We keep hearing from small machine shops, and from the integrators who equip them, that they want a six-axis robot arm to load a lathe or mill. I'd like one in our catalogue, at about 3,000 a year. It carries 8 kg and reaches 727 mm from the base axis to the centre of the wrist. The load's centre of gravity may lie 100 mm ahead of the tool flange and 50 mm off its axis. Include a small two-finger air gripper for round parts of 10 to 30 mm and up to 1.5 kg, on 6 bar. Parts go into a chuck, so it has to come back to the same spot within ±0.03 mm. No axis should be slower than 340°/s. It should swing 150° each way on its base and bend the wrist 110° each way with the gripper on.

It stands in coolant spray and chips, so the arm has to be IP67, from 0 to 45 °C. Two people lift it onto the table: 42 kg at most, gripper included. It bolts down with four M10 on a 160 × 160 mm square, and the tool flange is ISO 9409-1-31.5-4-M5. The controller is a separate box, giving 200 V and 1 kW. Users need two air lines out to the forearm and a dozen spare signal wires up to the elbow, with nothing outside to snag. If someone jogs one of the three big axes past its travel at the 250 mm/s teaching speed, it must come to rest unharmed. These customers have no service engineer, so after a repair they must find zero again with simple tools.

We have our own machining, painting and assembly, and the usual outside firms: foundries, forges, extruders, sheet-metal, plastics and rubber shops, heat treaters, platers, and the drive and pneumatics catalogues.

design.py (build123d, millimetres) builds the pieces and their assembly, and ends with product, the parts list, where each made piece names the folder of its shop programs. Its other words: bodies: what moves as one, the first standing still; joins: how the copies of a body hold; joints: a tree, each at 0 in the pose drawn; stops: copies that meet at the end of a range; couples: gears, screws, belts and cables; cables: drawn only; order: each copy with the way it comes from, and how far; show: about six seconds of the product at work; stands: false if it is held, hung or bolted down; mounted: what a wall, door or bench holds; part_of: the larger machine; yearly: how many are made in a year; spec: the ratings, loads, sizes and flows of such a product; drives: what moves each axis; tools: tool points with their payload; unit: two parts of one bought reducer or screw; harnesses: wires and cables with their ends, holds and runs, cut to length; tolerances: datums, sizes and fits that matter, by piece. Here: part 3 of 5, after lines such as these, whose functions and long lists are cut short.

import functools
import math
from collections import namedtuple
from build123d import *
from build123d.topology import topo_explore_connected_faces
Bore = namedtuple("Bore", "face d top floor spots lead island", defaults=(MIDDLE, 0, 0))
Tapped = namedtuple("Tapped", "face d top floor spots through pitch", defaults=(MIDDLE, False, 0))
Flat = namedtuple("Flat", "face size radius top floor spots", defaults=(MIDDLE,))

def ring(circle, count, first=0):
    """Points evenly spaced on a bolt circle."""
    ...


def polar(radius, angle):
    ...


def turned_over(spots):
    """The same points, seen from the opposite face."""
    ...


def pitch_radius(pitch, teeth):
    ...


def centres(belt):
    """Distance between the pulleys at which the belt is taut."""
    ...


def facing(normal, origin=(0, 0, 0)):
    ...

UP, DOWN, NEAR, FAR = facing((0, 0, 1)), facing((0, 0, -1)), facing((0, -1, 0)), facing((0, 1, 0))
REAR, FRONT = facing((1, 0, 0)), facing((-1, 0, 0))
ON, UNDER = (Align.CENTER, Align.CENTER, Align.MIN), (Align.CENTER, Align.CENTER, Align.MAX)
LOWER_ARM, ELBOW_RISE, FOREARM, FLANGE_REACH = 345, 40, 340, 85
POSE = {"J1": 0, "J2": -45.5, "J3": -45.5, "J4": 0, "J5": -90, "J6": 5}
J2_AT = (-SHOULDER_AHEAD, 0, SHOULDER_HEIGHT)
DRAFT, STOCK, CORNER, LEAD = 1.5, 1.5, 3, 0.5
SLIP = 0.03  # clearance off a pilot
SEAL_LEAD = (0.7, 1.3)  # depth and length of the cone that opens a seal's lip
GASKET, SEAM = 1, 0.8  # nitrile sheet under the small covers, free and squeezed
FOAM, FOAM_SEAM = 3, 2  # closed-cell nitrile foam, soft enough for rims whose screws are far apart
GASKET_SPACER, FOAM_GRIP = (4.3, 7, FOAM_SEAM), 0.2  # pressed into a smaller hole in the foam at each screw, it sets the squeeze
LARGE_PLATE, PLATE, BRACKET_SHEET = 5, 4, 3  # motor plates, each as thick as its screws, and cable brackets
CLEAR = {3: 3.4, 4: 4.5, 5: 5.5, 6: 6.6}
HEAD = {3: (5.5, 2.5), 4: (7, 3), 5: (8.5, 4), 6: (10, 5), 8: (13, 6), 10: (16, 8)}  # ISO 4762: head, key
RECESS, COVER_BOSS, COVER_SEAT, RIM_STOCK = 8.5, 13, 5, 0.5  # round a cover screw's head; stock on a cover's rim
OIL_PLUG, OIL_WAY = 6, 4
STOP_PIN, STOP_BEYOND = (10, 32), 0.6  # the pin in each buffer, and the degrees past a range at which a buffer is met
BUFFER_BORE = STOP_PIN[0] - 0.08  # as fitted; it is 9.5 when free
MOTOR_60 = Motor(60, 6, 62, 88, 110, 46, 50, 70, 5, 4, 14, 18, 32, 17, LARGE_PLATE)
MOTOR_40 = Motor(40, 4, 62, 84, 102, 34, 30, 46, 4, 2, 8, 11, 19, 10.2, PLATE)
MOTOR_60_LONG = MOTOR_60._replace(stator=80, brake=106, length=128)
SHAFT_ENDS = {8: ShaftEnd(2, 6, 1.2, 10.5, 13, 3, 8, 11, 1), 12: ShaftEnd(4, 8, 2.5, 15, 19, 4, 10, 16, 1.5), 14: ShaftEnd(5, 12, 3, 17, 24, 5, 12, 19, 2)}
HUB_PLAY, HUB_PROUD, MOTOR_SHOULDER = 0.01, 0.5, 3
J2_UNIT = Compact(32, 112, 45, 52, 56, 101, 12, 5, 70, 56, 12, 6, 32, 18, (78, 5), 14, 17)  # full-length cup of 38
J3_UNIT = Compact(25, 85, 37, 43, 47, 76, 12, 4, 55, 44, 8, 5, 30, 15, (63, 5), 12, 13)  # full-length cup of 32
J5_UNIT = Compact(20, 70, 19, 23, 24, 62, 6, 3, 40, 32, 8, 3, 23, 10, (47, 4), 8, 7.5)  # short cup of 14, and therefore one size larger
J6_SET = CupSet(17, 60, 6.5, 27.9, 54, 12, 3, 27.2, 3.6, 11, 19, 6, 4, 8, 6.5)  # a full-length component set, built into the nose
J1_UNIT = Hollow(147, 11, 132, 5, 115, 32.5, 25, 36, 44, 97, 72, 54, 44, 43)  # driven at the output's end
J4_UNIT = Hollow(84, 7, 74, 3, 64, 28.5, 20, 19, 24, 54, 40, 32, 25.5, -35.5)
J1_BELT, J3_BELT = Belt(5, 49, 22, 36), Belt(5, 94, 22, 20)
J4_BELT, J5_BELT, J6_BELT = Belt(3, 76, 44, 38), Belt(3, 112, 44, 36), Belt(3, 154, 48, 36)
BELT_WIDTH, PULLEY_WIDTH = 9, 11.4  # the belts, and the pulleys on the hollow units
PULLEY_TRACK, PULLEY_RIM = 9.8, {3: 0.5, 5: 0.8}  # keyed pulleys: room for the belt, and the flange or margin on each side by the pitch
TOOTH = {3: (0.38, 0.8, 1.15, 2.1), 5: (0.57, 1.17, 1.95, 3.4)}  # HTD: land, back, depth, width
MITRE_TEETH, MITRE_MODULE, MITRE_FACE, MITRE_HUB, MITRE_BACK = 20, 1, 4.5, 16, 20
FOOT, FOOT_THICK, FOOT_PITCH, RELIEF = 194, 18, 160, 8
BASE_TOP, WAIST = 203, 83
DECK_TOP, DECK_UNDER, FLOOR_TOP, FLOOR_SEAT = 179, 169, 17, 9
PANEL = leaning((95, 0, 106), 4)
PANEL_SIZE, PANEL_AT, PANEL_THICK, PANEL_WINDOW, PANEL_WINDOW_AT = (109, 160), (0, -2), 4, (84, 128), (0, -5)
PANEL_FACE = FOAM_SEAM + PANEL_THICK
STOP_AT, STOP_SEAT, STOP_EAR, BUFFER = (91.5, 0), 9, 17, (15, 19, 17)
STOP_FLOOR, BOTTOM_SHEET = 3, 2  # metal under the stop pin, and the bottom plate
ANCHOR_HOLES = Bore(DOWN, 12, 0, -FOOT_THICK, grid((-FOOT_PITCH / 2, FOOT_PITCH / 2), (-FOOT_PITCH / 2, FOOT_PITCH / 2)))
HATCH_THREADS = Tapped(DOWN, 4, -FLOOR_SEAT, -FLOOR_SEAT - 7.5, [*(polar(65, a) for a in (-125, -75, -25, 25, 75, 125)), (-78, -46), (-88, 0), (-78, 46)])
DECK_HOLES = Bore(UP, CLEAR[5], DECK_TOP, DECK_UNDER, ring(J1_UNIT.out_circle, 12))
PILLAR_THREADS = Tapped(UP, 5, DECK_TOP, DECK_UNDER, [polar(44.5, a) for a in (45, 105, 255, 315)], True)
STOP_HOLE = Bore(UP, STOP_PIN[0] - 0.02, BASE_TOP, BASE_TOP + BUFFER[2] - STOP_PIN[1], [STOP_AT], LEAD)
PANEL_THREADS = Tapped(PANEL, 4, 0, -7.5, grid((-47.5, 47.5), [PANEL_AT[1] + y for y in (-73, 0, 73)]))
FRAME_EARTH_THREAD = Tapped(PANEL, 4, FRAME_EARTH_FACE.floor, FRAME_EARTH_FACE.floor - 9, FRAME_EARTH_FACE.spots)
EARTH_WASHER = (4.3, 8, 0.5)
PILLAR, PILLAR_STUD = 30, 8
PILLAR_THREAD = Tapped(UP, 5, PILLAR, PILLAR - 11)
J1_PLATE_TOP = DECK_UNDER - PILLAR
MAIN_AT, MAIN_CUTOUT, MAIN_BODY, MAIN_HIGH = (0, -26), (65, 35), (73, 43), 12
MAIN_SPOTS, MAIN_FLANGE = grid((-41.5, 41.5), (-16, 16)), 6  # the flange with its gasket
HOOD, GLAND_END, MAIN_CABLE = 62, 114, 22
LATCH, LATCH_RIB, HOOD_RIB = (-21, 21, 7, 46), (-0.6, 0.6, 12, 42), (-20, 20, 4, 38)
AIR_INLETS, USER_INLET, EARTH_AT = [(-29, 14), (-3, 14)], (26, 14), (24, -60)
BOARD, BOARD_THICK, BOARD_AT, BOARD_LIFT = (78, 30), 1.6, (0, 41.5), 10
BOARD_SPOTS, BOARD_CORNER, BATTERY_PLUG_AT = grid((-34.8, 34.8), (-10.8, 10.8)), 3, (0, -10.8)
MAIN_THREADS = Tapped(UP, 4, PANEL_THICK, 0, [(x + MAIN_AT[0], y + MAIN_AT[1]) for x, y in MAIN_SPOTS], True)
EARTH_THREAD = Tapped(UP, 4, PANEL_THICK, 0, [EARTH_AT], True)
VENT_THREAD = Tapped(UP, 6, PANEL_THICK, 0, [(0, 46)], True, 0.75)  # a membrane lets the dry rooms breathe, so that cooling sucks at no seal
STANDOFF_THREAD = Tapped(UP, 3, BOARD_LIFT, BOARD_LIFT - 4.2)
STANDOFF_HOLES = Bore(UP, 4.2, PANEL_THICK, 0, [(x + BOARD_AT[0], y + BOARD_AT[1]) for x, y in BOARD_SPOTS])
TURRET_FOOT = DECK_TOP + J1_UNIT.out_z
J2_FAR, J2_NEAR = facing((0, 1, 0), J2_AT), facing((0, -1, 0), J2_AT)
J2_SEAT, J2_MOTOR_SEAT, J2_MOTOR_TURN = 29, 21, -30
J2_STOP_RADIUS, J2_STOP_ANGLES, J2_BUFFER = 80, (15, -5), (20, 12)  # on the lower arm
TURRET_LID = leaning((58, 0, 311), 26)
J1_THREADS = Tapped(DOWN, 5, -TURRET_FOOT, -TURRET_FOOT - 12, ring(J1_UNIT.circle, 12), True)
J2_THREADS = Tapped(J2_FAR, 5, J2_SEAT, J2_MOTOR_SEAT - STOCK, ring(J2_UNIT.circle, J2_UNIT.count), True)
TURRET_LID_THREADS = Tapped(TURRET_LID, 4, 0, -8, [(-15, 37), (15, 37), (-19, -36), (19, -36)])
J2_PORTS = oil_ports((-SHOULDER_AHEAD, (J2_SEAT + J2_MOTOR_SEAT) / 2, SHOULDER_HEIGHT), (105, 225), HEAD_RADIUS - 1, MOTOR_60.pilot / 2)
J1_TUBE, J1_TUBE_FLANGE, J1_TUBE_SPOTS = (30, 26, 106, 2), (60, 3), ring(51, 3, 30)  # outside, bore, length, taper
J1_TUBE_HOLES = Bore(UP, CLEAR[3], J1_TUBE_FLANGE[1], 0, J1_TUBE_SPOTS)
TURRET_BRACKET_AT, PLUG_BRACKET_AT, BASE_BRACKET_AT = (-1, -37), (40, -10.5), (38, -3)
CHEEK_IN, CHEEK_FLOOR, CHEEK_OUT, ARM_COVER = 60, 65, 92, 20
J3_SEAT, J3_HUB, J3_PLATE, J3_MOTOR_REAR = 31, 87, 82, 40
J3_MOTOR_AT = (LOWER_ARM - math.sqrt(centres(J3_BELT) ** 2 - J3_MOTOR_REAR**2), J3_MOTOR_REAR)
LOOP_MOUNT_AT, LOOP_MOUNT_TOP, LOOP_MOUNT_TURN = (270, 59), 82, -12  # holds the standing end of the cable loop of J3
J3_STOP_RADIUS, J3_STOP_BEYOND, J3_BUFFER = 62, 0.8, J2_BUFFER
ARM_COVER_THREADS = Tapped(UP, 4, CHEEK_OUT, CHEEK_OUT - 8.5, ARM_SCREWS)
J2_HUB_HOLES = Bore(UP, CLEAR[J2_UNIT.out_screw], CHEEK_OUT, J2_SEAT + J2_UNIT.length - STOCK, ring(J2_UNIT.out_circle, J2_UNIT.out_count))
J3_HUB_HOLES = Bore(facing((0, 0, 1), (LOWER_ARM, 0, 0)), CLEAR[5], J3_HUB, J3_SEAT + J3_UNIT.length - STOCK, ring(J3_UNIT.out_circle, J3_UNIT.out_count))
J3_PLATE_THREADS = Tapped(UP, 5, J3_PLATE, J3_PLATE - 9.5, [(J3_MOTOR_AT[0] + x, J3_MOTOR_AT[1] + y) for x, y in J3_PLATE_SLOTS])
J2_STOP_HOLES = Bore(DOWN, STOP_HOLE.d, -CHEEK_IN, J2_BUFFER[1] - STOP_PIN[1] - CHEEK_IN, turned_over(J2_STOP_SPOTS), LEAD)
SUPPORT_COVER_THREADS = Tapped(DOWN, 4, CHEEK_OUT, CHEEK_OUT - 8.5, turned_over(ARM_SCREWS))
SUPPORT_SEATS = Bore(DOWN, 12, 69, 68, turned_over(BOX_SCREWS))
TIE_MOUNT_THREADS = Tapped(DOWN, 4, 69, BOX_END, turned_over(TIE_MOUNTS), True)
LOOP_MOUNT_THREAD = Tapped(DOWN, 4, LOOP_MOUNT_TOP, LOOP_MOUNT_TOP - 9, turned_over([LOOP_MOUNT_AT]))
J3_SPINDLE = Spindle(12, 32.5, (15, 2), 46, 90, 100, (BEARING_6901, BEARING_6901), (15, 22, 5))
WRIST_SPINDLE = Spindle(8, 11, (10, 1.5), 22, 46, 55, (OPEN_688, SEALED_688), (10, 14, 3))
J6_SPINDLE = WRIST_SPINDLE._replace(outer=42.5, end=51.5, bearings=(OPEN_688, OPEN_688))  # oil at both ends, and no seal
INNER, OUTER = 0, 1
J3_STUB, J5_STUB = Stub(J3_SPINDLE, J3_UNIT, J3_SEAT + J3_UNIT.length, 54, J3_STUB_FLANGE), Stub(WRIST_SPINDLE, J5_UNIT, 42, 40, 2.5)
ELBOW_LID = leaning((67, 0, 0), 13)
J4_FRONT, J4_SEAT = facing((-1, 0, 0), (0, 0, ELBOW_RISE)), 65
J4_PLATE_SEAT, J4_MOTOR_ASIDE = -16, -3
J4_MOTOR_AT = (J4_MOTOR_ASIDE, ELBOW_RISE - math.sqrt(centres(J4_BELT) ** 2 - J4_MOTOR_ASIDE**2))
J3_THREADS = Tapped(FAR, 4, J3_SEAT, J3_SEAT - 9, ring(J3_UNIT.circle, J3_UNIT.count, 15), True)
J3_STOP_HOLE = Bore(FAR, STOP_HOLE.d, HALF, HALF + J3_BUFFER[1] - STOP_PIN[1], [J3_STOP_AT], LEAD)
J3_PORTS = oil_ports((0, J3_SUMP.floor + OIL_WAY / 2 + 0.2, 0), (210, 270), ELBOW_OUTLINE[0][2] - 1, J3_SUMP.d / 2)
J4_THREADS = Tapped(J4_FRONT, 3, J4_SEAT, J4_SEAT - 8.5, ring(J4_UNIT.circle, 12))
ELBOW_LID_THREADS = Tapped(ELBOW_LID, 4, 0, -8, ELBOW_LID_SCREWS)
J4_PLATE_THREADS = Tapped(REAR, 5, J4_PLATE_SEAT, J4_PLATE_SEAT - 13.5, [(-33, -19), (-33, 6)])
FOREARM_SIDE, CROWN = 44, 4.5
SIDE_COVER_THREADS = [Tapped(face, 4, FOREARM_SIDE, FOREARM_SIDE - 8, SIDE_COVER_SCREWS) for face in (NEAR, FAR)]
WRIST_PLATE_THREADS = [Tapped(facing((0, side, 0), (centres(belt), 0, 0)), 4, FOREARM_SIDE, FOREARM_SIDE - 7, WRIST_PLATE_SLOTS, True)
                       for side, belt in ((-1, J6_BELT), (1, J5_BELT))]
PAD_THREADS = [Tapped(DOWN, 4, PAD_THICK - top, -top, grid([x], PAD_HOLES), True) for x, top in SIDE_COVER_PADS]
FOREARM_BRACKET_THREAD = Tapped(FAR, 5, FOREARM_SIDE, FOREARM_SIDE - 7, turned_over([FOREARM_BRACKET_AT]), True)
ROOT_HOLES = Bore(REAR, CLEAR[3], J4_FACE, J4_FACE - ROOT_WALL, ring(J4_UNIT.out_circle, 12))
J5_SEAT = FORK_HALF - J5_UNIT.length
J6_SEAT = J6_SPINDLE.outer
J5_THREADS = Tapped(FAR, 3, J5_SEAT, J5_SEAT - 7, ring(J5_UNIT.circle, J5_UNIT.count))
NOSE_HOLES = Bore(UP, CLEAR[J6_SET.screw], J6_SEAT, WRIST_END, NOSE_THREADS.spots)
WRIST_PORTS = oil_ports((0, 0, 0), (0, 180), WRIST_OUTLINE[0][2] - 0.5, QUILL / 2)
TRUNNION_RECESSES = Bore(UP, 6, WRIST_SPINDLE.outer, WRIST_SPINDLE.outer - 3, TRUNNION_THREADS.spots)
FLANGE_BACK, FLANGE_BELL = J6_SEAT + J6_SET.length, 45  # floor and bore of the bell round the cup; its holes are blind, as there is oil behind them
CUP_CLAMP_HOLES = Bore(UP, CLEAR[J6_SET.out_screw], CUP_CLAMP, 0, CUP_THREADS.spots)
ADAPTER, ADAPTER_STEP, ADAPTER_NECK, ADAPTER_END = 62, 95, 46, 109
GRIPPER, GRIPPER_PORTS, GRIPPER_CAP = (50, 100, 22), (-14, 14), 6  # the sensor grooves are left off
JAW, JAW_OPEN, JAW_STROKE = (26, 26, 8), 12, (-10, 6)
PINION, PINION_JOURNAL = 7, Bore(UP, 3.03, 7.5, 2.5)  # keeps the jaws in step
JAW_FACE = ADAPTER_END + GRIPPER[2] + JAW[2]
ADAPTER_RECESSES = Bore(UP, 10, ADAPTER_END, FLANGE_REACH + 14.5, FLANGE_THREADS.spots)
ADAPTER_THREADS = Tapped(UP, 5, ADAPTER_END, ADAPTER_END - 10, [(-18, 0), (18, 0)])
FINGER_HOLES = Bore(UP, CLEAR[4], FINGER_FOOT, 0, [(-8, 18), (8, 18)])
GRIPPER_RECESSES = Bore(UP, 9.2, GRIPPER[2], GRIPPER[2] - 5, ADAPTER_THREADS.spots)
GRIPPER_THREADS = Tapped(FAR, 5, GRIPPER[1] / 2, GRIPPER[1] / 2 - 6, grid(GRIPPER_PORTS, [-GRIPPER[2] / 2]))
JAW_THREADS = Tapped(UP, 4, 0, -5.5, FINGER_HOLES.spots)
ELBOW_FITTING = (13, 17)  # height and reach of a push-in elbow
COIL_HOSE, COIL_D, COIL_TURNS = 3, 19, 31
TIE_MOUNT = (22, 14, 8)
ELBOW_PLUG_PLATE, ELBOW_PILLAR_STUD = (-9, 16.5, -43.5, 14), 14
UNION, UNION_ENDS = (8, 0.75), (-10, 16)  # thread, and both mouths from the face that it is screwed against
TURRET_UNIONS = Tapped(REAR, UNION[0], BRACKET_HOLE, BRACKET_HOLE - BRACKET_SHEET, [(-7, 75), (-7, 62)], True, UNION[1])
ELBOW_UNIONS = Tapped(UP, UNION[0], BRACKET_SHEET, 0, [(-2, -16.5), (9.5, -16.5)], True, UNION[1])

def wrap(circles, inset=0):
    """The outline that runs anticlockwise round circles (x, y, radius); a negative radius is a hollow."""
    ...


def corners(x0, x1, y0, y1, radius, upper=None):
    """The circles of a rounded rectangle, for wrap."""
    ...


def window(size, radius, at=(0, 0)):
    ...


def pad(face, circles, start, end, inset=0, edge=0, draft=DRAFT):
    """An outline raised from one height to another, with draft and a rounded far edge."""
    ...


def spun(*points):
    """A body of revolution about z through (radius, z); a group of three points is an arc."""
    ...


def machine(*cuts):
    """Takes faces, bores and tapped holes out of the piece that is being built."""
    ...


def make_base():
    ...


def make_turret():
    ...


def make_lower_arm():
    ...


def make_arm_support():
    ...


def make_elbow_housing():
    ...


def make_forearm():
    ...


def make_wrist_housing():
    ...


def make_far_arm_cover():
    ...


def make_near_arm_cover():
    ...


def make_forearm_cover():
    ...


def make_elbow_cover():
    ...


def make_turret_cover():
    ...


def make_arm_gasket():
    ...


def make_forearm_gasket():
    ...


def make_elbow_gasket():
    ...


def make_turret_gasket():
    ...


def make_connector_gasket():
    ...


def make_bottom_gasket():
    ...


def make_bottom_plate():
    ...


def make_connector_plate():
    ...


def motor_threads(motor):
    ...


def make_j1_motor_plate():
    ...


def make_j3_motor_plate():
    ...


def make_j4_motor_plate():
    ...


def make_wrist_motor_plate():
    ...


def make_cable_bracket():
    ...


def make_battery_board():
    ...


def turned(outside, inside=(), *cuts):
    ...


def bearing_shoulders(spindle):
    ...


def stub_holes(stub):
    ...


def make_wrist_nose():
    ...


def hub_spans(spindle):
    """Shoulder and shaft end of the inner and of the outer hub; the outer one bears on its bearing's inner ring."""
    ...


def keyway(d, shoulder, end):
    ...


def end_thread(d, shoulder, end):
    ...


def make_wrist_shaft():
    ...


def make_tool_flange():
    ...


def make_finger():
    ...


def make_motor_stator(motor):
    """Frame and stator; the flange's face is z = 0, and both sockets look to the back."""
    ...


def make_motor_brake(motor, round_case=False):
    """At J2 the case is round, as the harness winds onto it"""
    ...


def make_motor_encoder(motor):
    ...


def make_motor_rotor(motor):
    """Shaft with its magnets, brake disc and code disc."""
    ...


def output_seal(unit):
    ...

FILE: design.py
def key_top(d):
    return d / 2 - SHAFT_ENDS[d].sunk + SHAFT_ENDS[d].key


def hub_keyway(d):
    Box(key_top(d) + 0.2, SHAFT_ENDS[d].key + 2 * HUB_PLAY, 60, align=(Align.MIN, Align.CENTER, Align.CENTER), mode=Mode.SUBTRACT)


def keyed_hub(d, shoulder, end):
    """Gives the piece that is being built a hub for a shaft's end, with lead-ins, a keyway and room for the screw's washer."""
    size, r, way = SHAFT_ENDS[d], (d + HUB_PLAY) / 2, math.copysign(1, end - shoulder)
    face = end + way * HUB_PROUD
    add(spun((0, shoulder), (size.shoulder / 2, shoulder), (size.hub / 2, shoulder + way), (size.hub / 2, face), (0, face)))
    add(spun((0, shoulder), (r + 0.3, shoulder), (r, shoulder + 0.3 * way), (r, face), (size.washer / 2 + 0.5, face), (size.washer / 2 + 0.5, face + 10 * way), (0, face + 10 * way)),
        mode=Mode.SUBTRACT)
    hub_keyway(d)


def make_wave_generator(unit, span, seat):
    """The cam with its bearing. The span of its hub and the seat of its unit are measured along the shaft."""
    with BuildPart() as cam:
        with BuildSketch(Plane.XY.offset(1)):
            Circle(unit.size * 1.27 - 0.8)
        extrude(amount=unit.cam - 1)
        machine(Bore(UP, unit.size * 1.9, unit.cam, unit.cam * 0.6), Bore(UP, OIL_WAY, unit.cam, 0, ring(unit.size * 1.5, 4, 45)))
        keyed_hub(unit.shaft, *(z - seat for z in span))
    return cam.part


def hollow_threads(unit):
    """Tapped holes of a hollow unit's output and of its input end."""
    face = UP if unit.end > 0 else DOWN
    return (Tapped(UP, unit.screw, unit.out_z, unit.out_z - 2 * unit.screw - 2, ring(unit.out_circle, 12)),
            Tapped(face, 3, abs(unit.end), abs(unit.end) - 6.2, ring(unit.in_circle, 6)))


def make_hollow_housing(unit, *threads):
    r, flange = (unit.body - SLIP) / 2, unit.od / 2
    outside = [(r - 0.8, -unit.depth), (r, 0.8 - unit.depth), (r, 0), (flange, 0), (flange, unit.flange - SEAL_LEAD[1]), (flange - SEAL_LEAD[0], unit.flange),
               (r, unit.flange), (r, unit.out_z - 3 - SEAL_LEAD[1]), (r - SEAL_LEAD[0], unit.out_z - 3)]
    inside = [(unit.shaft / 2 + 0.1, -unit.depth), (unit.shaft / 2 + 0.1, 2), (unit.out / 2 + 0.1, 2), (unit.out / 2 + 0.1, unit.out_z - 3)]
    return turned(outside, inside, Bore(UP, CLEAR[unit.screw], unit.flange, 0, ring(unit.circle, 12)), *threads)


def make_hollow_output(unit):
    r, bore = (unit.out - SLIP) / 2, unit.shaft / 2 + 0.1
    return turned([(r, 2.3), (r, unit.out_z - LEAD), (r - LEAD, unit.out_z)], [(bore, 2.3), (bore, unit.out_z)], hollow_threads(unit)[0])


def make_hollow_input(unit):
    with BuildPart() as shaft:
        with Locations((0, 0, 1 - unit.depth - 2 * (unit.end < 0))):
            Cylinder(unit.shaft / 2, unit.depth + unit.out_z, align=ON)
        collar_from = unit.out_z + 0.4 if unit.end > 0 else -unit.depth - 0.4
        with BuildSketch(Plane.XY.offset(collar_from)):
            Circle((unit.collar - SLIP) / 2)
        extrude(amount=unit.end - collar_from)
        machine(Bore(UP, unit.bore, 60, -60), hollow_threads(unit)[1])
    return shaft.part


# ================================================================ bought: belts, pulleys, gears
def belt_runs(belt):
    """Both pitch radii, the lean of the straight runs and their length."""
    r1, r2 = pitch_radius(belt.pitch, belt.driver), pitch_radius(belt.pitch, belt.driven)
    lean = math.asin((r1 - r2) / centres(belt))
    return r1, r2, lean, centres(belt) * math.cos(lean)


def belt_point(belt, along, out):
    """The point that lies so far along the loop, clockwise from the top of the driver, and so far outside the pitch line."""
    r1, r2, lean, run = belt_runs(belt)
    normal = math.pi / 2 - lean
    for (x, r), (next_x, next_r), lap in (((0, r1), (centres(belt), r2), math.pi - 2 * lean), ((centres(belt), r2), (0, r1), 2 * math.pi)):
        if along < run:
            return x + (r + out) * math.cos(normal) + along * math.sin(normal), (r + out) * math.sin(normal) - along * math.cos(normal)
        along -= run
        if along < next_r * lap:
            return next_x + (next_r + out) * math.cos(normal - along / next_r), (next_r + out) * math.sin(normal - along / next_r)
        along, normal = along - next_r * lap, normal - lap


def pulley_turns(belt):
    """The angles at which a groove of the driver and of the driven pulley takes a tooth."""
    r1, r2, lean, run = belt_runs(belt)
    return 90 - math.degrees(lean - belt.pitch / 2 / r1), 90 - math.degrees(lean + (belt.pitch / 2 - run) % belt.pitch / r2)


def make_belt(belt):
    land, back, depth, width = TOOTH[belt.pitch]
    r1, r2, _, _ = belt_runs(belt)
    tooth = ((-0.46 * width, 0), (-0.22 * width, depth), (0.22 * width, depth), (0.46 * width, 0))
    with BuildPart() as loop:
        with BuildSketch(Plane.XY.offset(-BELT_WIDTH / 2)):
            add(wrap(((0, 0, r1 + back), (centres(belt), 0, r2 + back))))
            Polygon([belt_point(belt, (k + 0.5) * belt.pitch + u, -land - h) for k in range(belt.teeth) for u, h in tooth][::-1], align=None, mode=Mode.SUBTRACT)
        extrude(amount=BELT_WIDTH)
    return loop.part


def toothed_rim(pitch, teeth):
    land, _, depth, width = TOOTH[pitch]
    tip = pitch_radius(pitch, teeth) - land
    groove = ((-0.5 * width, 0), (-0.3 * width, depth + 0.15), (0.3 * width, depth + 0.15), (0.5 * width, 0))
    with BuildSketch() as rim:
        Polygon([polar(tip - h, 360 * k / teeth + math.degrees(u / tip)) for k in range(teeth) for u, h in groove], align=None)
    return rim.sketch


def make_pulley(pitch, teeth, bore, span, middle, flanged=False):
    """The span of the hub and the belt's middle, which is z = 0, are measured along the shaft."""
    rim = PULLEY_RIM[pitch]
    with BuildPart() as pulley:
        extrude(toothed_rim(pitch, teeth), PULLEY_TRACK / 2 + rim, both=True)
        if flanged:
            with Locations([(0, 0, side * (PULLEY_TRACK + rim) / 2) for side in (-1, 1)]):
                Cylinder(pitch_radius(pitch, teeth) + 1.4, rim)
        keyed_hub(bore, *(z - middle for z in span))
    return pulley.part


def make_motor_pulley(belt, motor):
    return make_pulley(belt.pitch, belt.driver, motor.shaft, (MOTOR_SHOULDER, motor.reach), motor.pulley, flanged=True)


def make_shaft_pulley(belt, spindle, middle):
    return make_pulley(belt.pitch, belt.driven, spindle.d, hub_spans(spindle)[1], middle)


def make_ring_pulley(belt, unit, seat):
    """A pulley that is centred on a hollow unit's input end and screwed to it."""
    with BuildPart() as pulley:
        extrude(toothed_rim(belt.pitch, belt.driven), PULLEY_WIDTH / 2, both=True)
        with BuildSketch(Plane.XY.offset(PULLEY_WIDTH / 2)):
            Circle(unit.collar / 2 + 2)
        extrude(amount=seat + 2.5 - PULLEY_WIDTH / 2)
        machine(Bore(UP, unit.collar, seat + 2.5, seat), Bore(UP, unit.bore, seat, -PULLEY_WIDTH), Bore(UP, CLEAR[3], seat, -PULLEY_WIDTH, ring(unit.in_circle, 6)))
    return pulley.part


def make_mitre_gear():
    """Teeth on a 45 degree cone whose tip is the origin."""
    # A left- and a right-handed spiral, drawn straight and alike
    radius, slant = MITRE_TEETH * MITRE_MODULE / 2, math.sqrt(0.5)
    cone, pressure = radius / slant, math.radians(20)
    toe = 1 - MITRE_FACE / cone

    def flank(height):
        angle = math.acos(min(cone * math.cos(pressure) / (cone + height), 1))
        share = (math.pi * MITRE_MODULE / 2 - 0.08) / (2 * cone) + math.tan(pressure) - pressure - math.tan(angle) + angle
        return Vector(radius + height * slant, (cone + height) * share, radius - height * slant)

    side = [flank(h * MITRE_MODULE) for h in (-1.5, -0.7, -0.2, 0.4, 1)]
    heel = side + [Vector(p.X, -p.Y, p.Z) for p in side[::-1]]
    root = flank(-1.25 * MITRE_MODULE)
    with BuildPart() as gear:
        bore = (WRIST_SPINDLE.d + HUB_PLAY) / 2
        add(spun((bore, root.Z * toe * 0.98), (root.X * toe * 0.98, root.Z * toe * 0.98), (root.X * 1.02, root.Z * 1.02),
                 (MITRE_HUB / 2, 12.5), (MITRE_HUB / 2, MITRE_BACK), (bore, MITRE_BACK)))
        tooth = loft([Face(Wire.make_polygon([p * share for p in heel])) for share in (toe, 1)], ruled=True, mode=Mode.PRIVATE)
        with PolarLocations(0, MITRE_TEETH):
            add(tooth)
        hub_keyway(WRIST_SPINDLE.d)
        machine(MITRE_THREAD)
    return gear.part


MITRE_THREAD = Tapped(REAR, 4, MITRE_HUB / 2, WRIST_SPINDLE.d / 2 - 1, [(0, MITRE_BACK - 4)], True)  # its set screw bears on the key


# ================================================================ bought: bearings, seals, fasteners
def raceway(bore, outside, width, gap=0):
    """The inner ring's land, and the arc of its groove."""
    land, ball = bore / 2 + 0.16 * (outside - bore) + gap, 0.1 * (outside - bore)
    return land, ((land, width / 2 - ball), (land - 0.4 * ball, width / 2), (land, width / 2 + ball))


@functools.cache
def make_inner_ring(bore, outside, width):
    r, (land, groove) = bore / 2, raceway(bore, outside, width)
    return spun((r + 0.3, 0), (land, 0), groove, (land, width), (r + 0.3, width), (r, width - 0.3), (r, 0.3))


@functools.cache
def make_outer_ring(bore, outside, width):
    """The outer ring, with balls, cage and any seals drawn as one."""
    r, race, (seal, balls) = outside / 2, outside / 2 - 0.16 * (outside - bore), raceway(bore, outside, width, 0.05)
    return spun((race, 0), (r - 0.3, 0), (r, 0.3), (r, width - 0.3), (r - 0.3, width), (race, width), (race, width - 0.3), (seal, width - 0.3), balls[::-1], (seal, 0.3), (race, 0.3))


def make_lip_seal(shaft, outside, width):
    """The back, with its dust lip, is z = 0. The main lip with its garter spring looks up, and pressure from there closes it."""
    def section(*shares):
        return tuple((shaft / 2 + a * (outside - shaft) / 2, b * width) for a, b in shares)

    case = section((0.3, 0), (0.93, 0), (1, 0.1), (1, 1), (0.72, 1), (0.72, 0.3), (0.42, 0.3))
    spring = section((0.36, 0.58), (0.56, 0.7), (0.36, 0.82))
    lips = section((0.36, 0.95), (0.2, 0.95), (0, 0.75), (0, 0.65), (0.2, 0.42), (0, 0.3), (0, 0.22), (0.3, 0.15))
    return spun(*case, spring, *lips)


@functools.cache
def make_screw(d, length):
    head, key = HEAD[d]
    with BuildPart() as screw:
        add(spun((0, -length), (0.4 * d, -length), (d / 2, 0.1 * d - length), (d / 2, 0), (head / 2, 0), (head / 2, 0.9 * d), (head / 2 - 0.1 * d, d), (0, d)))
        with BuildSketch(Plane.XY.offset(d)):
            RegularPolygon(key / 2, 6, major_radius=False)
        extrude(amount=-0.55 * d, mode=Mode.SUBTRACT)
    return screw.part


def make_set_screw(d):
    with BuildPart() as screw:
        add(spun((0, -d), (d / 2 - 0.5, -d), (d / 2, 0.5 - d), (d / 2, 0), (0, 0)))
        with BuildSketch():
            RegularPolygon(d / 4, 6, major_radius=False)
        extrude(amount=-d / 2, mode=Mode.SUBTRACT)
    return screw.part


@functools.cache
def make_shaft_screw(d):
    """A socket screw with a captive washer, which bears on z = 0."""
    size = SHAFT_ENDS[d]
    with BuildPart() as screw:
        add(Pos(Z=size.washer_thick) * make_screw(size.screw, size.screw_length))
        Cylinder(size.washer / 2, size.washer_thick, align=ON)
    return screw.part


@functools.cache
def make_key(d):
    size = SHAFT_ENDS[d]
    with BuildPart() as key:
        with BuildSketch():
            SlotOverall(size.key_length, size.key, 90)
        extrude(amount=size.key)
    return key.part


@functools.cache
def make_sleeve(bore, outside, length):
    return spun((bore / 2, 0), (outside / 2, 0), (outside / 2, length), (bore / 2, length))


@functools.cache
def make_bearing_spacer(spindle):
    """Lies between the inner rings, so that the shaft is pushed in without load on the balls."""
    (low, high), bore, r = bearing_shoulders(spindle), (spindle.d + 0.1) / 2, spindle.collar[0] / 2
    return spun((bore, low), (r, low), (r, high), (bore, high))


def make_dowel(d, length):
    return spun((0, 0), (d / 2 - 0.3, 0), (d / 2, 1), (d / 2, length - 1), (d / 2 - 0.3, length), (0, length))


def make_j1_buffer():
    with BuildPart() as buffer:
        with BuildSketch():
            SlotOverall(BUFFER[1], BUFFER[0], 90)
            Circle(BUFFER_BORE / 2, mode=Mode.SUBTRACT)
        extrude(amount=BUFFER[2])
    return buffer.part


def hexagon(across, low, high):
    with BuildPart() as prism:
        with BuildSketch(Plane.XY.offset(low)):
            RegularPolygon(across / 2, 6, major_radius=False)
        extrude(amount=high - low)
    return prism.part


@functools.cache
def make_pillar(stud):
    with BuildPart() as pillar:
        add(hexagon(8, 0, PILLAR))
        Cylinder(PILLAR_THREAD.d / 2, stud, align=UNDER)
        machine(PILLAR_THREAD)
    return pillar.part


def make_earth_nut():
    with BuildPart() as nut:
        add(hexagon(7, 0, 3.2))
        Hole(2)
    return nut.part


@functools.cache
def make_board_standoff():
    """Closed at the end that lies outside."""
    # The head that sinks into the plate is left off
    return turned([(STANDOFF_HOLES.d / 2, 0), (STANDOFF_HOLES.d / 2, BOARD_LIFT)], (), STANDOFF_THREAD)


def make_sealing_cap(bore, width):
    r = bore / 2
    return spun((0, 0), (r + 0.35, 0), (r + 0.35, 1 - width), (r - 0.5, -width), (r - 2.5, -width), (r - 2.5, -1.5), (0, -1.5))


def make_tie_mount():
    with BuildPart() as saddle:
        Box(*TIE_MOUNT, align=ON)
        with Locations((-7.5, 0, 4.5), (7.5, 0, 4.5)):
            Box(4, TIE_MOUNT[1], 2.5, mode=Mode.SUBTRACT)
        machine(Bore(UP, CLEAR[4], 3, 0), Bore(UP, 8, TIE_MOUNT[2], 3))
    return saddle.part


# ================================================================ bought: sockets, fittings, gripper
def make_main_socket():
    """Bulkhead housing with its insert and two latch plates."""
    with BuildPart() as socket:
        add(pad(UP, window((93, MAIN_BODY[1]), 4), 0, MAIN_FLANGE, draft=0))
        add(pad(UP, window(MAIN_BODY, 6), 0, MAIN_HIGH, draft=0))
        add(pad(UP, window(MAIN_CUTOUT, 3), 0, -MAIN_HIGH, 0.5, draft=0))
        for side in (-1, 1):
            add(pad(REAR, corners(*LATCH, 2, 5), side * MAIN_BODY[0] / 2, side * (MAIN_BODY[0] / 2 + 1.4), edge=0.8, draft=0))
            add(pad(REAR, corners(*LATCH_RIB, 0.4), side * MAIN_BODY[0] / 2, side * (MAIN_BODY[0] / 2 + 1.9), draft=0))
        machine(Flat(UP, MAIN_CUTOUT, 3, MAIN_HIGH, 2))
        machine(Bore(UP, CLEAR[4], MAIN_FLANGE, 0, MAIN_SPOTS))
    return socket.part


def make_main_plug():
    """Hood with top entry, gland and cable clamp."""
    with BuildPart() as hood:
        add(pad(UP, window((MAIN_BODY[0], 50), 6), 0, 40, edge=2, draft=0))
        add(pad(UP, window(MAIN_CUTOUT, 3), 0, 3 - MAIN_HIGH, draft=0))
        with BuildSketch(Plane.XY.offset(40)):
            RectangleRounded(66, 44, 6)
        with BuildSketch(Plane.XY.offset(HOOD)):
            RectangleRounded(54, 44, 10)
        loft()
        add([pad(NEAR, corners(*HOOD_RIB, 4, 12), side * 24, side * 28, edge=2, draft=0) for side in (-1, 1)])
        Cylinder(18, GLAND_END - 12, align=ON)
        add([hexagon(41, HOOD + 2, HOOD + 17), hexagon(41, HOOD + 21, HOOD + 36)])
        add(pad(UP, window((32, 44), 8), GLAND_END - 13, GLAND_END, edge=1.5, draft=0))
        with Locations([(-16, side * 15, GLAND_END - 7) for side in (-1, 1)]):
            Cylinder(4.5, 9, rotation=(0, 90, 0))
            with Locations((-4.5, 0, 0)):
                Box(3, 1.2, 9, mode=Mode.SUBTRACT)
    return hood.part


@functools.cache
def make_air_inlet():
    with BuildPart() as union:
        add(hexagon(17, 0, 13))
        add(hexagon(12, 20, 27))
        add(spun((0, -12), (5, -12), (5, -6), (6, -6), (6, 5), (5.5, 5), (5.5, 33), (4, 33), (4, 35), (0, 35)))
        Hole(2)
    return union.part


@functools.cache
def make_hose_union():
    with BuildPart() as union:
        with Locations((0, 0, UNION_ENDS[0])):
            Cylinder(UNION[0] / 2, UNION_ENDS[1] - UNION_ENDS[0], align=ON)
        add(Rot(Z=30) * hexagon(10, 0, 4))
        Hole(1.25)
    return union.part


def make_vent():
    with BuildPart() as vent:
        add(hexagon(10, 0, 2))
        Cylinder(4.5, 4, align=ON)
        fillet(vent.edges().sort_by(Axis.Z)[-1], 1)
        Cylinder(VENT_THREAD.d / 2, PANEL_THICK, align=UNDER)
        machine(Bore(DOWN, 3, PANEL_THICK, -2))
    return vent.part


def make_user_socket(high):
    with BuildPart() as socket:
        Cylinder(9, high, align=ON)
        chamfer(socket.edges().sort_by(Axis.Z)[-1], 0.8)
        Cylinder(7, 12, align=UNDER)
    return socket.part

@functools.cache
def make_air_elbow(thread, length):
    with BuildPart() as elbow:
        Cylinder(thread / 2, length, align=UNDER)
        add(hexagon(thread + 3, 0, 3.5))
        Cylinder(3.6, ELBOW_FITTING[0] + 3, align=ON)
        with Locations(FRONT * Pos(0, -ELBOW_FITTING[0], -4.5)):
            Cylinder(4.2, ELBOW_FITTING[1] + 4.5, align=ON)
        machine(Bore(facing((-1, 0, 0), (0, 0, ELBOW_FITTING[0])), COIL_HOSE, ELBOW_FITTING[1], -1.5), Bore(UP, 2.5, ELBOW_FITTING[0], -length))
    return elbow.part


def make_gripper_body():
    with BuildPart() as body:
        Box(*GRIPPER, align=ON)
        chamfer(body.edges().filter_by(Axis.Y), 1)
        with BuildSketch(*(NEAR.offset(side * (GRIPPER[1] / 2 - GRIPPER_CAP)) for side in (-1, 1))), Locations((0, GRIPPER[2] / 2)):  # seams of the end caps
            Rectangle(GRIPPER[0] + 1, GRIPPER[2] + 1)
            RectangleRounded(GRIPPER[0] - 1, GRIPPER[2] - 1, 2, mode=Mode.SUBTRACT)
        extrude(amount=0.25, both=True, mode=Mode.SUBTRACT)
        machine(Bore(REAR, 9, GRIPPER[0] / 2, GRIPPER[0] / 2 - 1.5, [(0, GRIPPER[2] / 2)]))
        with Locations([(0, side * GRIPPER[1] / 2, GRIPPER[2]) for side in (-1, 1)]):  # mouths of the jaws' guide
            Box(18, 8, 7, align=UNDER, mode=Mode.SUBTRACT)
        travel = JAW[1] + JAW_STROKE[1] - JAW_STROKE[0]
        with Locations([(0, side * (JAW_OPEN + JAW_STROKE[0] + travel / 2), GRIPPER[2]) for side in (-1, 1)]):  # T-slots of the jaws
            Box(12.1, travel, 3, align=UNDER, mode=Mode.SUBTRACT)
            with Locations((0, 0, -2.95)):
                Box(18.1, travel, 5.1, align=UNDER, mode=Mode.SUBTRACT)
        with Locations((0, 0, GRIPPER[2] - 8)):  # channel of the racks
            Box(12.1, 2 * (JAW_OPEN + JAW_STROKE[1] + JAW[1]), 6.5, align=UNDER, mode=Mode.SUBTRACT)
        machine(Bore(UP, CLEAR[5], GRIPPER[2], 0, ADAPTER_THREADS.spots), GRIPPER_RECESSES, GRIPPER_THREADS, PINION_JOURNAL)
    return body.part


def make_gripper_pinion():
    r, pin, seat = PINION / 2 - 0.05, (PINION_JOURNAL.d - SLIP) / 2, PINION_JOURNAL.top + 0.05
    return turned([(pin, PINION_JOURNAL.floor + 0.5), (pin, seat), (r, seat), (r, seat + 6.4)])


@functools.cache
def make_gripper_jaw():
    with BuildPart() as jaw:
        for width, top, bottom in ((JAW[0], 0, 0.05 - JAW[2]), (12, 0, -JAW[2] - 3), (18, -JAW[2] - 3, -JAW[2] - 8)):
            with Locations((0, JAW[1] / 2, bottom)):
                Box(width, JAW[1], top - bottom, align=ON)
        for start, top in ((0, 8), (-20, 8.5)):  # rack
            add(pad(UP, corners(PINION / 2, 6, start, JAW[1] - 1, 1), -JAW[2] - top, -JAW[2] - 14, draft=0))
        machine(JAW_THREADS)
    return jaw.part


# ================================================================ where things stand
def frame(face, height=0, spot=(0, 0)):
    return face.offset(height).location * Pos(spot)


def seats(link, cut, height=None):
    """A place on each spot of a feature, at its top or at the given height."""
    return [link * frame(cut.face, cut.top if height is None else height, spot) for spot in cut.spots]


Stage = namedtuple("Stage", "rotor driver belt driven")


def belt_stage(motor_place, motor, belt, toward):
    """The places of rotor, pulleys and belt, for a motor whose belt leaves toward a point on the driven axis."""
    aim = (motor_place.inverse() * toward).position
    line = motor_place * Rot(Z=math.degrees(math.atan2(aim.Y, aim.X)))
    first, second = pulley_turns(belt)
    middle = line * Pos(Z=motor.pulley)
    return Stage(line * Rot(Z=first), middle * Rot(Z=first), middle, middle * Pos(centres(belt), 0) * Rot(Z=second))


HERE, FLIP = Location(), Rot(X=180)
ARM = Pos(J2_AT) * Rot(Y=-POSE["J2"]) * Plane((0, 0, 0), x_dir=(0, 0, 1), z_dir=(0, 1, 0)).location
J3_AXIS = ARM * Pos(LOWER_ARM, 0)
ELBOW = Pos(J3_AXIS.position)
WRIST = ELBOW * Pos(-FOREARM, 0, ELBOW_RISE)
TOOL = WRIST * frame(DOWN)
HAND = TOOL * Rot(Z=POSE["J6"])
PALM = HAND * Pos(Z=ADAPTER_END)
JAWS = [HAND * Rot(Z=turn) * Pos(0, JAW_OPEN, JAW_FACE) for turn in (0, 180)]
PLATE_BACK, PLATE_FRONT = frame(PANEL, FOAM_SEAM), frame(PANEL, PANEL_FACE)
BOARD_PLACE = frame(PANEL, PANEL_FACE - BOARD_LIFT, BOARD_AT) * Rot(Y=180)

J1_GEAR, J1_LID = frame(DOWN, -TURRET_FOOT), Pos(Z=TURRET_FOOT + J1_UNIT.depth)
J2_GEAR = frame(J2_FAR, J2_SEAT)
J3_GEAR = ELBOW * frame(FAR, J3_SEAT) * Rot(Z=15)
J4_GEAR = ELBOW * frame(J4_FRONT, J4_SEAT)
J5_GEAR = WRIST * frame(FAR, J5_SEAT)
J1_MOTOR = Pos(-centres(J1_BELT), 0, J1_PLATE_TOP - LARGE_PLATE) * Rot(Z=90)
J2_MOTOR = frame(J2_FAR, J2_MOTOR_SEAT) * Rot(Z=J2_MOTOR_TURN)
J3_MOTOR = ARM * Pos(*J3_MOTOR_AT, J3_PLATE)
J4_MOTOR = ELBOW * Plane((J4_PLATE_SEAT + PLATE, *J4_MOTOR_AT), x_dir=(0, 0, 1), z_dir=(-1, 0, 0)).location
J5_MOTOR = WRIST * frame(FAR, FOREARM_SIDE, (centres(J5_BELT), 0)) * Rot(Z=90)
J6_MOTOR = WRIST * frame(NEAR, FOREARM_SIDE, (centres(J6_BELT), 0)) * Rot(Z=-90)
J1_STAGE = belt_stage(J1_MOTOR, MOTOR_60, J1_BELT, HERE)
J3_STAGE = belt_stage(J3_MOTOR, MOTOR_60, J3_BELT, J3_AXIS)
J4_STAGE = belt_stage(J4_MOTOR, MOTOR_40, J4_BELT, J4_GEAR)
J5_STAGE = belt_stage(J5_MOTOR, MOTOR_40, J5_BELT, WRIST)
J6_STAGE = belt_stage(J6_MOTOR, MOTOR_40, J6_BELT, WRIST)
J3_SHAFT = J3_STAGE.driven * Pos(Z=-J3_PLATE - MOTOR_60.pulley)
J5_SHAFT, CROSS_SHAFT = (stage.driven * Pos(Z=-FOREARM_SIDE - MOTOR_40.pulley) for stage in (J5_STAGE, J6_STAGE))
J6_SHAFT = TOOL * Rot(Z=180 / MITRE_TEETH - pulley_turns(J6_BELT)[1])
WRIST_SHAFTS = [J5_SHAFT, CROSS_SHAFT]
CUP_FLOOR = HAND * frame(DOWN, J6_SET.boss_thick - FLANGE_BACK)
J1_PULLEY_SEAT = TURRET_FOOT - J1_UNIT.end - (J1_PLATE_TOP - LARGE_PLATE + MOTOR_60.pulley)
J4_PULLEY_SEAT = J4_SEAT + J4_UNIT.end + J4_PLATE_SEAT + PLATE - MOTOR_40.pulley
J1_LID_THREADS = [Tapped(DOWN, d, J1_UNIT.depth, J1_UNIT.depth - 8, spots) for d, spots in ((3, J1_TUBE_SPOTS), (5, [TURRET_BRACKET_AT, PLUG_BRACKET_AT]))]

BASE_TIE = Pos(*BASE_BRACKET_AT, J1_PLATE_TOP - LARGE_PLATE) * Rot(Z=90) * FLIP
TURRET_TIE = J1_LID * Pos(TURRET_BRACKET_AT) * Rot(Z=180)
PLUG_TIE = J1_LID * Pos(PLUG_BRACKET_AT) * Rot(Z=90)
ELBOW_PILLAR, J4_PLATE_SCREW = seats(ELBOW, J4_PLATE_THREADS, J4_PLATE_SEAT + PLATE)
ELBOW_TIE = ELBOW_PILLAR * Pos(Z=PILLAR) * Rot(Z=180)
DRUM_TIE = ELBOW * frame(NEAR) * Rot(Z=135)
FOREARM_TIE = seats(WRIST, FOREARM_BRACKET_THREAD, FOREARM_SIDE + BRACKET_SHEET)[0] * Rot(Z=-90) * FLIP
ARM_TIES = [*seats(ARM, TIE_MOUNT_THREADS), seats(ARM, LOOP_MOUNT_THREAD)[0] * Rot(Z=-LOOP_MOUNT_TURN)]
UNIONS = [*seats(PLUG_TIE, TURRET_UNIONS), *seats(ELBOW_TIE, ELBOW_UNIONS)]
GRIPPER_ELBOWS = [place * Rot(Z=turn) for place, turn in zip(seats(PALM, GRIPPER_THREADS), (-115, -65))]


def flipped(places):
    return [place * FLIP for place in places]


def motor_seats(motor, *places):
    return flipped(seat for place in places for seat in seats(place, motor_threads(motor), -motor.flange))


def on_motor(joint, place, motor):
    return Hub(f"{joint} rotor", place, motor.shaft, MOTOR_SHOULDER, motor.reach)


def on_shaft(body, place, spindle, end):
    return Hub(body, place, spindle.d, *hub_spans(spindle)[end])


# The keyed hubs by the size of their keys. The mitre gears come last: they have set screws in place of end screws.
Hub = namedtuple("Hub", "body shaft d shoulder end")
HUBS = {
    "Large": {"Pulley 22-1": on_motor("J1", J1_STAGE.rotor, MOTOR_60),
              "J2 wave generator-1": on_motor("J2", J2_MOTOR, MOTOR_60_LONG),
              "Pulley 22-2": on_motor("J3", J3_STAGE.rotor, MOTOR_60)},
    "J3": {"J3 wave generator-1": on_shaft("J3 input", J3_SHAFT, J3_SPINDLE, INNER),
           "J3 pulley-1": on_shaft("J3 input", J3_SHAFT, J3_SPINDLE, OUTER)},
    "Small": {"Pulley 44-1": on_motor("J4", J4_STAGE.rotor, MOTOR_40),
              "Pulley 44-2": on_motor("J5", J5_STAGE.rotor, MOTOR_40),
              "Pulley 48-1": on_motor("J6", J6_STAGE.rotor, MOTOR_40),
              "J5 wave generator-1": on_shaft("J5 input", J5_SHAFT, WRIST_SPINDLE, INNER),
              "Pulley 36-1": on_shaft("J5 input", J5_SHAFT, WRIST_SPINDLE, OUTER),
              "Pulley 36-2": on_shaft("J6 cross shaft", CROSS_SHAFT, WRIST_SPINDLE, OUTER),
              "J6 wave generator-1": on_shaft("J6 input", J6_SHAFT, J6_SPINDLE, OUTER),
              "Mitre gear-1": on_shaft("J6 cross shaft", CROSS_SHAFT, WRIST_SPINDLE, INNER),
              "Mitre gear-2": on_shaft("J6 input", J6_SHAFT, J6_SPINDLE, INNER)},
}


def keys(size):
    cuts = [(hub, keyway(hub.d, hub.shoulder, hub.end)) for hub in HUBS[size].values()]
    return [seats(hub.shaft, cut, cut.floor)[0] * make_key(hub.d) for hub, cut in cuts]


def shaft_screws(size):
    cuts = [(hub, end_thread(hub.d, hub.shoulder, hub.end)) for name, hub in HUBS[size].items() if "Mitre" not in name]
    return [seats(hub.shaft, cut, cut.top + HUB_PROUD)[0] * make_shaft_screw(hub.d) for hub, cut in cuts]


# Socket screws to ISO 4762, class 12.9: thread, length, the body that each belongs to, and its places.
# All screws and set screws of the joints and the gripper go in with thread lock.
# Pad plugs, oil plugs, fittings and the screws through the connector plate and into oil rooms go in with thread sealant.
Screws = namedtuple("Screws", "d length body places")
SCREWS = {
    "Anchor bolt": Screws(10, FOOT_THICK + 2, "base", flipped(seats(HERE, ANCHOR_HOLES, -FOOT_THICK - 2))),  # without the 15 mm inside the table
    "Bottom screw": Screws(4, 10, "base", seats(HERE, HATCH_THREADS, FOAM_SEAM + BOTTOM_SHEET - FLOOR_SEAT)),
    "Connector plate screw": Screws(4, 12, "base", seats(HERE, PANEL_THREADS, PANEL_FACE)),
    "Main socket screw": Screws(4, 10, "base", seats(PLATE_BACK, MAIN_THREADS, PANEL_THICK + MAIN_FLANGE)),
    "Earth screw": Screws(4, 12, "base", flipped(seats(PLATE_BACK, EARTH_THREAD, 0))),
    "Board screw": Screws(3, 5, "base", [BOARD_PLACE * Pos(*spot, BOARD_THICK) for spot in BOARD_SPOTS]),
    "Frame earth screw": Screws(4, 8, "base", seats(HERE, FRAME_EARTH_THREAD, FRAME_EARTH_THREAD.top + EARTH_WASHER[2])),
    "J1 output screw": Screws(5, 20, "base", flipped(seats(HERE, DECK_HOLES, DECK_UNDER))),
    "J1 plate screw": Screws(5, 12, "base", flipped(seats(HERE, PILLAR_THREADS, J1_PLATE_TOP - LARGE_PLATE))),
    "J1 motor screw": Screws(5, 12, "base", motor_seats(MOTOR_60, J1_MOTOR)),
    "Base bracket screw": Screws(5, 8, "base", [BASE_TIE * Pos(Z=BRACKET_SHEET)]),
    "J1 pulley screw": Screws(3, 20, "J1 input", [J1_STAGE.driven * Pos(*spot, -PULLEY_WIDTH / 2) * FLIP for spot in ring(J1_UNIT.in_circle, 6)]),
    "J1 flange screw": Screws(5, 20, "turret", seats(HERE, J1_THREADS, J1_UNIT.flange - TURRET_FOOT)),
    "Guide tube screw": Screws(3, 8, "turret", seats(J1_LID, J1_TUBE_HOLES)),
    "Turret bracket screw": Screws(5, 8, "turret", [place * Pos(Z=BRACKET_SHEET) for place in (TURRET_TIE, PLUG_TIE)]),
    "J2 ring screw": Screws(5, 55, "turret", seats(HERE, J2_THREADS, J2_SEAT + J2_UNIT.ring)),
    "J2 motor screw": Screws(5, 14, "turret", motor_seats(MOTOR_60, J2_MOTOR)),
    "Turret cover screw": Screws(4, 12, "turret", seats(HERE, TURRET_LID_THREADS, SEAM + COVER_SEAT)),
    "J2 output screw": Screws(6, 16, "lower arm", seats(ARM, J2_HUB_HOLES)),
    "J3 output screw": Screws(5, 18, "lower arm", seats(ARM, J3_HUB_HOLES)),
    "J3 plate screw": Screws(5, 12, "lower arm", seats(ARM, J3_PLATE_THREADS, J3_PLATE + LARGE_PLATE)),
    "J3 motor screw": Screws(5, 12, "lower arm", motor_seats(MOTOR_60, J3_MOTOR)),
    "Support screw": Screws(6, 20, "lower arm", seats(ARM, SUPPORT_SEATS, SUPPORT_SEATS.floor)),
    "Tie mount screw": Screws(4, 10, "lower arm", [place * Pos(Z=3) for place in ARM_TIES]),
    "Far cover screw": Screws(4, 14, "lower arm", seats(ARM, ARM_COVER_THREADS, CHEEK_OUT + FOAM_SEAM + COVER_SEAT)),
    "Near cover screw": Screws(4, 14, "lower arm", seats(ARM, SUPPORT_COVER_THREADS, CHEEK_OUT + FOAM_SEAM + COVER_SEAT)),
    "J3 ring screw": Screws(4, 45, "elbow", seats(ELBOW, J3_THREADS, J3_SEAT + J3_UNIT.ring)),
    "J4 flange screw": Screws(3, 14, "elbow", seats(ELBOW, J4_THREADS, J4_SEAT + J4_UNIT.flange)),
    "J4 plate screw": Screws(5, 16, "elbow", [J4_PLATE_SCREW]),
    "Elbow bracket screw": Screws(5, 10, "elbow", [ELBOW_TIE * Pos(Z=BRACKET_SHEET)]),
    "J4 motor screw": Screws(4, 8, "elbow", motor_seats(MOTOR_40, J4_MOTOR)),
    "Elbow cover screw": Screws(4, 12, "elbow", seats(ELBOW, ELBOW_LID_THREADS, SEAM + COVER_SEAT)),
    "J4 pulley screw": Screws(3, 18, "J4 input", [J4_STAGE.driven * Pos(*spot, -PULLEY_WIDTH / 2) * FLIP for spot in ring(J4_UNIT.in_circle, 6)]),
    "J4 output screw": Screws(3, 12, "forearm", flipped(seats(WRIST, ROOT_HOLES, ROOT_HOLES.floor))),
    "J5 output screw": Screws(3, 12, "forearm", seats(WRIST * frame(FAR), stub_holes(J5_STUB))),
    "J5 motor screw": Screws(4, 8, "forearm", motor_seats(MOTOR_40, J5_MOTOR)),
    "J6 motor screw": Screws(4, 8, "forearm", motor_seats(MOTOR_40, J6_MOTOR)),
    "J5 plate screw": Screws(4, 10, "forearm", seats(WRIST, WRIST_PLATE_THREADS[1], FOREARM_SIDE + PLATE)),
    "J6 plate screw": Screws(4, 10, "forearm", seats(WRIST, WRIST_PLATE_THREADS[0], FOREARM_SIDE + PLATE)),
    "Forearm bracket screw": Screws(5, 10, "forearm", [FOREARM_TIE * FLIP]),
    "J5 cover screw": Screws(4, 12, "forearm", seats(WRIST, SIDE_COVER_THREADS[1], FOREARM_SIDE + SEAM + COVER_SEAT)),
    "J6 cover screw": Screws(4, 12, "forearm", seats(WRIST, SIDE_COVER_THREADS[0], FOREARM_SIDE + SEAM + COVER_SEAT)),
    "J5 ring screw": Screws(3, 25, "wrist", seats(WRIST, J5_THREADS, J5_SEAT + J5_UNIT.ring)),
    "Trunnion screw": Screws(3, 20, "wrist", seats(WRIST * frame(NEAR), TRUNNION_RECESSES, TRUNNION_RECESSES.floor)),
    "J6 ring screw": Screws(3, 16, "wrist", seats(TOOL, NOSE_HOLES, J6_SEAT + J6_SET.ring)),
    "Flange screw": Screws(4, 12, "flange", seats(CUP_FLOOR, CUP_CLAMP_HOLES)),
    "Adapter screw": Screws(5, 20, "flange", seats(HAND, ADAPTER_RECESSES, ADAPTER_RECESSES.floor)),
    "Gripper screw": Screws(5, 25, "flange", seats(PALM, GRIPPER_RECESSES, GRIPPER_RECESSES.floor)),
    "Near finger screw": Screws(4, 12, "near jaw", seats(JAWS[0], FINGER_HOLES)),
    "Far finger screw": Screws(4, 12, "far jaw", seats(JAWS[1], FINGER_HOLES)),
}
SET_SCREWS = [seats(shaft, MITRE_THREAD, key_top(WRIST_SPINDLE.d) + MITRE_THREAD.d)[0] for shaft in (CROSS_SHAFT, J6_SHAFT)]
OIL_PLUGS = [seats(link, port.thread, port.thread.floor + OIL_PLUG + 1.6)[0] for link, ports in ((HERE, J2_PORTS), (ELBOW, J3_PORTS), (WRIST, WRIST_PORTS)) for port in ports]
STOP_PINS = [*seats(HERE, STOP_HOLE, STOP_HOLE.floor), *seats(ARM, J2_STOP_HOLES, J2_STOP_HOLES.floor), *seats(ELBOW, J3_STOP_HOLE, J3_STOP_HOLE.floor)]
SIDE_COVERS = [WRIST * frame(face, FOREARM_SIDE + SEAM) for face in (FAR, NEAR)]
GASKET_SPACERS = {"Connector gasket-1": seats(HERE, PANEL_THREADS), "Bottom gasket-1": seats(HERE, HATCH_THREADS),
                  "Arm gasket-1": seats(ARM, ARM_COVER_THREADS), "Arm gasket-2": seats(ARM, SUPPORT_COVER_THREADS)}
PAD_PLUGS = [seat * FLIP for cover in SIDE_COVERS for cut in PAD_THREADS for seat in seats(cover, cut, cut.floor + 1)]


def screws(name):
    return [place * make_screw(*SCREWS[name][:2]) for place in SCREWS[name].places]


def bearing_places(spindle, side, *shafts):
    return [shaft * Pos(Z=spindle.inner if side == INNER else bearing_shoulders(spindle)[OUTER]) for shaft in shafts]


def seal_places(spindle, *shafts):
    return [place * Pos(Z=-LEAD) * FLIP for place in bearing_places(spindle, OUTER, *shafts)]


def in_collar(place, unit):
    return place * Pos(Z=unit.collar) * FLIP


if __name__ == "__main__":
    squeeze, foam_squeeze = Pos(Z=(SEAM - GASKET) / 2), Pos(Z=(FOAM_SEAM - FOAM) / 2)
    arm_gasket, forearm_gasket, forearm_cover = make_arm_gasket(), make_forearm_gasket(), make_forearm_cover()
    bracket, wrist_plate, wrist_shaft, finger = make_cable_bracket(), make_wrist_motor_plate(), make_wrist_shaft(), make_finger()
    pulley_22, pulley_44 = make_motor_pulley(J1_BELT, MOTOR_60), make_motor_pulley(J5_BELT, MOTOR_40)
    pulley_36, j5_seal = make_shaft_pulley(J5_BELT, WRIST_SPINDLE, FOREARM_SIDE + MOTOR_40.pulley), make_lip_seal(*output_seal(J5_UNIT))
    mitre_gear, set_screw, oil_plug = make_mitre_gear(), make_set_screw(MITRE_THREAD.d), make_set_screw(OIL_PLUG)
    stop_pin, wrist_shaft_seal = make_dowel(STOP_PIN[0] + 0.01, STOP_PIN[1]), make_lip_seal(*WRIST_SPINDLE.seal)
    open_688s = [*bearing_places(WRIST_SPINDLE, INNER, *WRIST_SHAFTS), *(bearing_places(J6_SPINDLE, side, J6_SHAFT)[0] for side in (INNER, OUTER))]
    large, small = (J1_MOTOR, J3_MOTOR), (J4_MOTOR, J5_MOTOR, J6_MOTOR)
    assembly = Compound(children=[
        HERE * make_base(),  # Base-1
        HERE * make_turret(),  # Turret-1
        ARM * make_lower_arm(),  # Lower arm-1
        ARM * make_arm_support(),  # Arm support-1
        ELBOW * make_elbow_housing(),  # Elbow housing-1
        WRIST * make_forearm(),  # Forearm-1
        WRIST * make_wrist_housing(),  # Wrist housing-1
        TOOL * make_wrist_nose(),  # Wrist nose-1
        HAND * make_tool_flange(),  # Tool flange-1
        frame(TURRET_LID, SEAM) * make_turret_cover(),  # Turret cover-1
        ARM * frame(UP, CHEEK_OUT + FOAM_SEAM) * make_far_arm_cover(),  # Far arm cover-1
        ARM * frame(DOWN, CHEEK_OUT + FOAM_SEAM) * make_near_arm_cover(),  # Near arm cover-1
        ELBOW * frame(ELBOW_LID, SEAM) * make_elbow_cover(),  # Elbow cover-1
        *[place * forearm_cover for place in SIDE_COVERS],  # Forearm cover
        frame(TURRET_LID) * squeeze * make_turret_gasket(),  # Turret gasket-1
        *[ARM * Pos(Z=z) * foam_squeeze * arm_gasket for z in (CHEEK_OUT, -CHEEK_OUT - FOAM_SEAM)],  # Arm gasket
        ELBOW * frame(ELBOW_LID) * squeeze * make_elbow_gasket(),  # Elbow gasket-1
        *[place * Pos(Z=-SEAM) * squeeze * forearm_gasket for place in SIDE_COVERS],  # Forearm gasket
        frame(DOWN, -FLOOR_SEAT) * foam_squeeze * make_bottom_gasket(),  # Bottom gasket-1
        frame(DOWN, FOAM_SEAM - FLOOR_SEAT) * make_bottom_plate(),  # Bottom plate-1
        frame(PANEL) * foam_squeeze * make_connector_gasket(),  # Connector gasket-1
        *[place * make_sleeve(*GASKET_SPACER) for places in GASKET_SPACERS.values() for place in places],  # Gasket spacer
        PLATE_BACK * make_connector_plate(),  # Connector plate-1
        PLATE_FRONT * Pos(MAIN_AT) * make_main_socket(),  # Main socket-1
        PLATE_FRONT * Pos(*MAIN_AT, MAIN_HIGH) * make_main_plug(),  # Main plug-1
        *[PLATE_FRONT * Pos(spot) * make_air_inlet() for spot in AIR_INLETS],  # Air inlet
        PLATE_FRONT * Pos(USER_INLET) * make_user_socket(18),  # Base user socket-1
        seats(PLATE_BACK, VENT_THREAD)[0] * make_vent(),  # Vent-1
        PLATE_FRONT * Pos(*EARTH_AT, EARTH_WASHER[2]) * make_earth_nut(),  # Earth nut-1
        *[place * make_sleeve(*EARTH_WASHER) for place in (PLATE_FRONT * Pos(EARTH_AT), *seats(HERE, FRAME_EARTH_THREAD))],  # Earth washer
        *[place * FLIP * make_board_standoff() for place in seats(PLATE_BACK, STANDOFF_HOLES)],  # Board standoff
        BOARD_PLACE * make_battery_board(),  # Battery board-1
        *[place * stop_pin for place in STOP_PINS],  # Stop pin
        Pos(*STOP_AT, BASE_TOP) * make_j1_buffer(),  # J1 stop buffer-1
        *[place * make_sleeve(BUFFER_BORE, *J2_BUFFER) for place in seats(ARM, J2_STOP_HOLES)],  # J2 stop buffer
        seats(ELBOW, J3_STOP_HOLE)[0] * make_sleeve(BUFFER_BORE, *J3_BUFFER),  # J3 stop buffer-1
        *[Pos(*spot, FOOT_THICK) * make_sleeve(10.5, 20, 2) for spot in turned_over(ANCHOR_HOLES.spots)],  # Anchor washer

        *[place * make_motor_stator(MOTOR_60) for place in large],  # Large motor stator
        *[place * make_motor_brake(MOTOR_60) for place in large],  # Large motor brake
        *[place * make_motor_encoder(MOTOR_60) for place in large],  # Large motor encoder
        *[stage.rotor * make_motor_rotor(MOTOR_60) for stage in (J1_STAGE, J3_STAGE)],  # Large motor rotor
        J2_MOTOR * make_motor_stator(MOTOR_60_LONG),  # Shoulder motor stator-1
        J2_MOTOR * make_motor_brake(MOTOR_60_LONG, round_case=True),  # Shoulder motor brake-1
        J2_MOTOR * make_motor_encoder(MOTOR_60_LONG),  # Shoulder motor encoder-1
        J2_MOTOR * make_motor_rotor(MOTOR_60_LONG),  # Shoulder motor rotor-1
        *[place * make_motor_stator(MOTOR_40) for place in small],  # Small motor stator
        *[place * make_motor_brake(MOTOR_40) for place in small],  # Small motor brake
        *[place * make_motor_encoder(MOTOR_40) for place in small],  # Small motor encoder
        *[stage.rotor * make_motor_rotor(MOTOR_40) for stage in (J4_STAGE, J5_STAGE, J6_STAGE)],  # Small motor rotor
        J1_MOTOR * make_j1_motor_plate(),  # J1 motor plate-1
        J3_MOTOR * make_j3_motor_plate(),  # J3 motor plate-1
        J4_MOTOR * make_j4_motor_plate(),  # J4 motor plate-1
        *[place * wrist_plate for place in (J5_MOTOR, J6_MOTOR)],  # Wrist motor plate
        *[place * FLIP * make_pillar(PILLAR_STUD) for place in seats(HERE, PILLAR_THREADS, DECK_UNDER)],  # Pillar
        ELBOW_PILLAR * make_pillar(ELBOW_PILLAR_STUD),  # Elbow pillar-1
        J1_GEAR * make_hollow_housing(J1_UNIT, *J1_LID_THREADS),  # J1 reducer housing-1
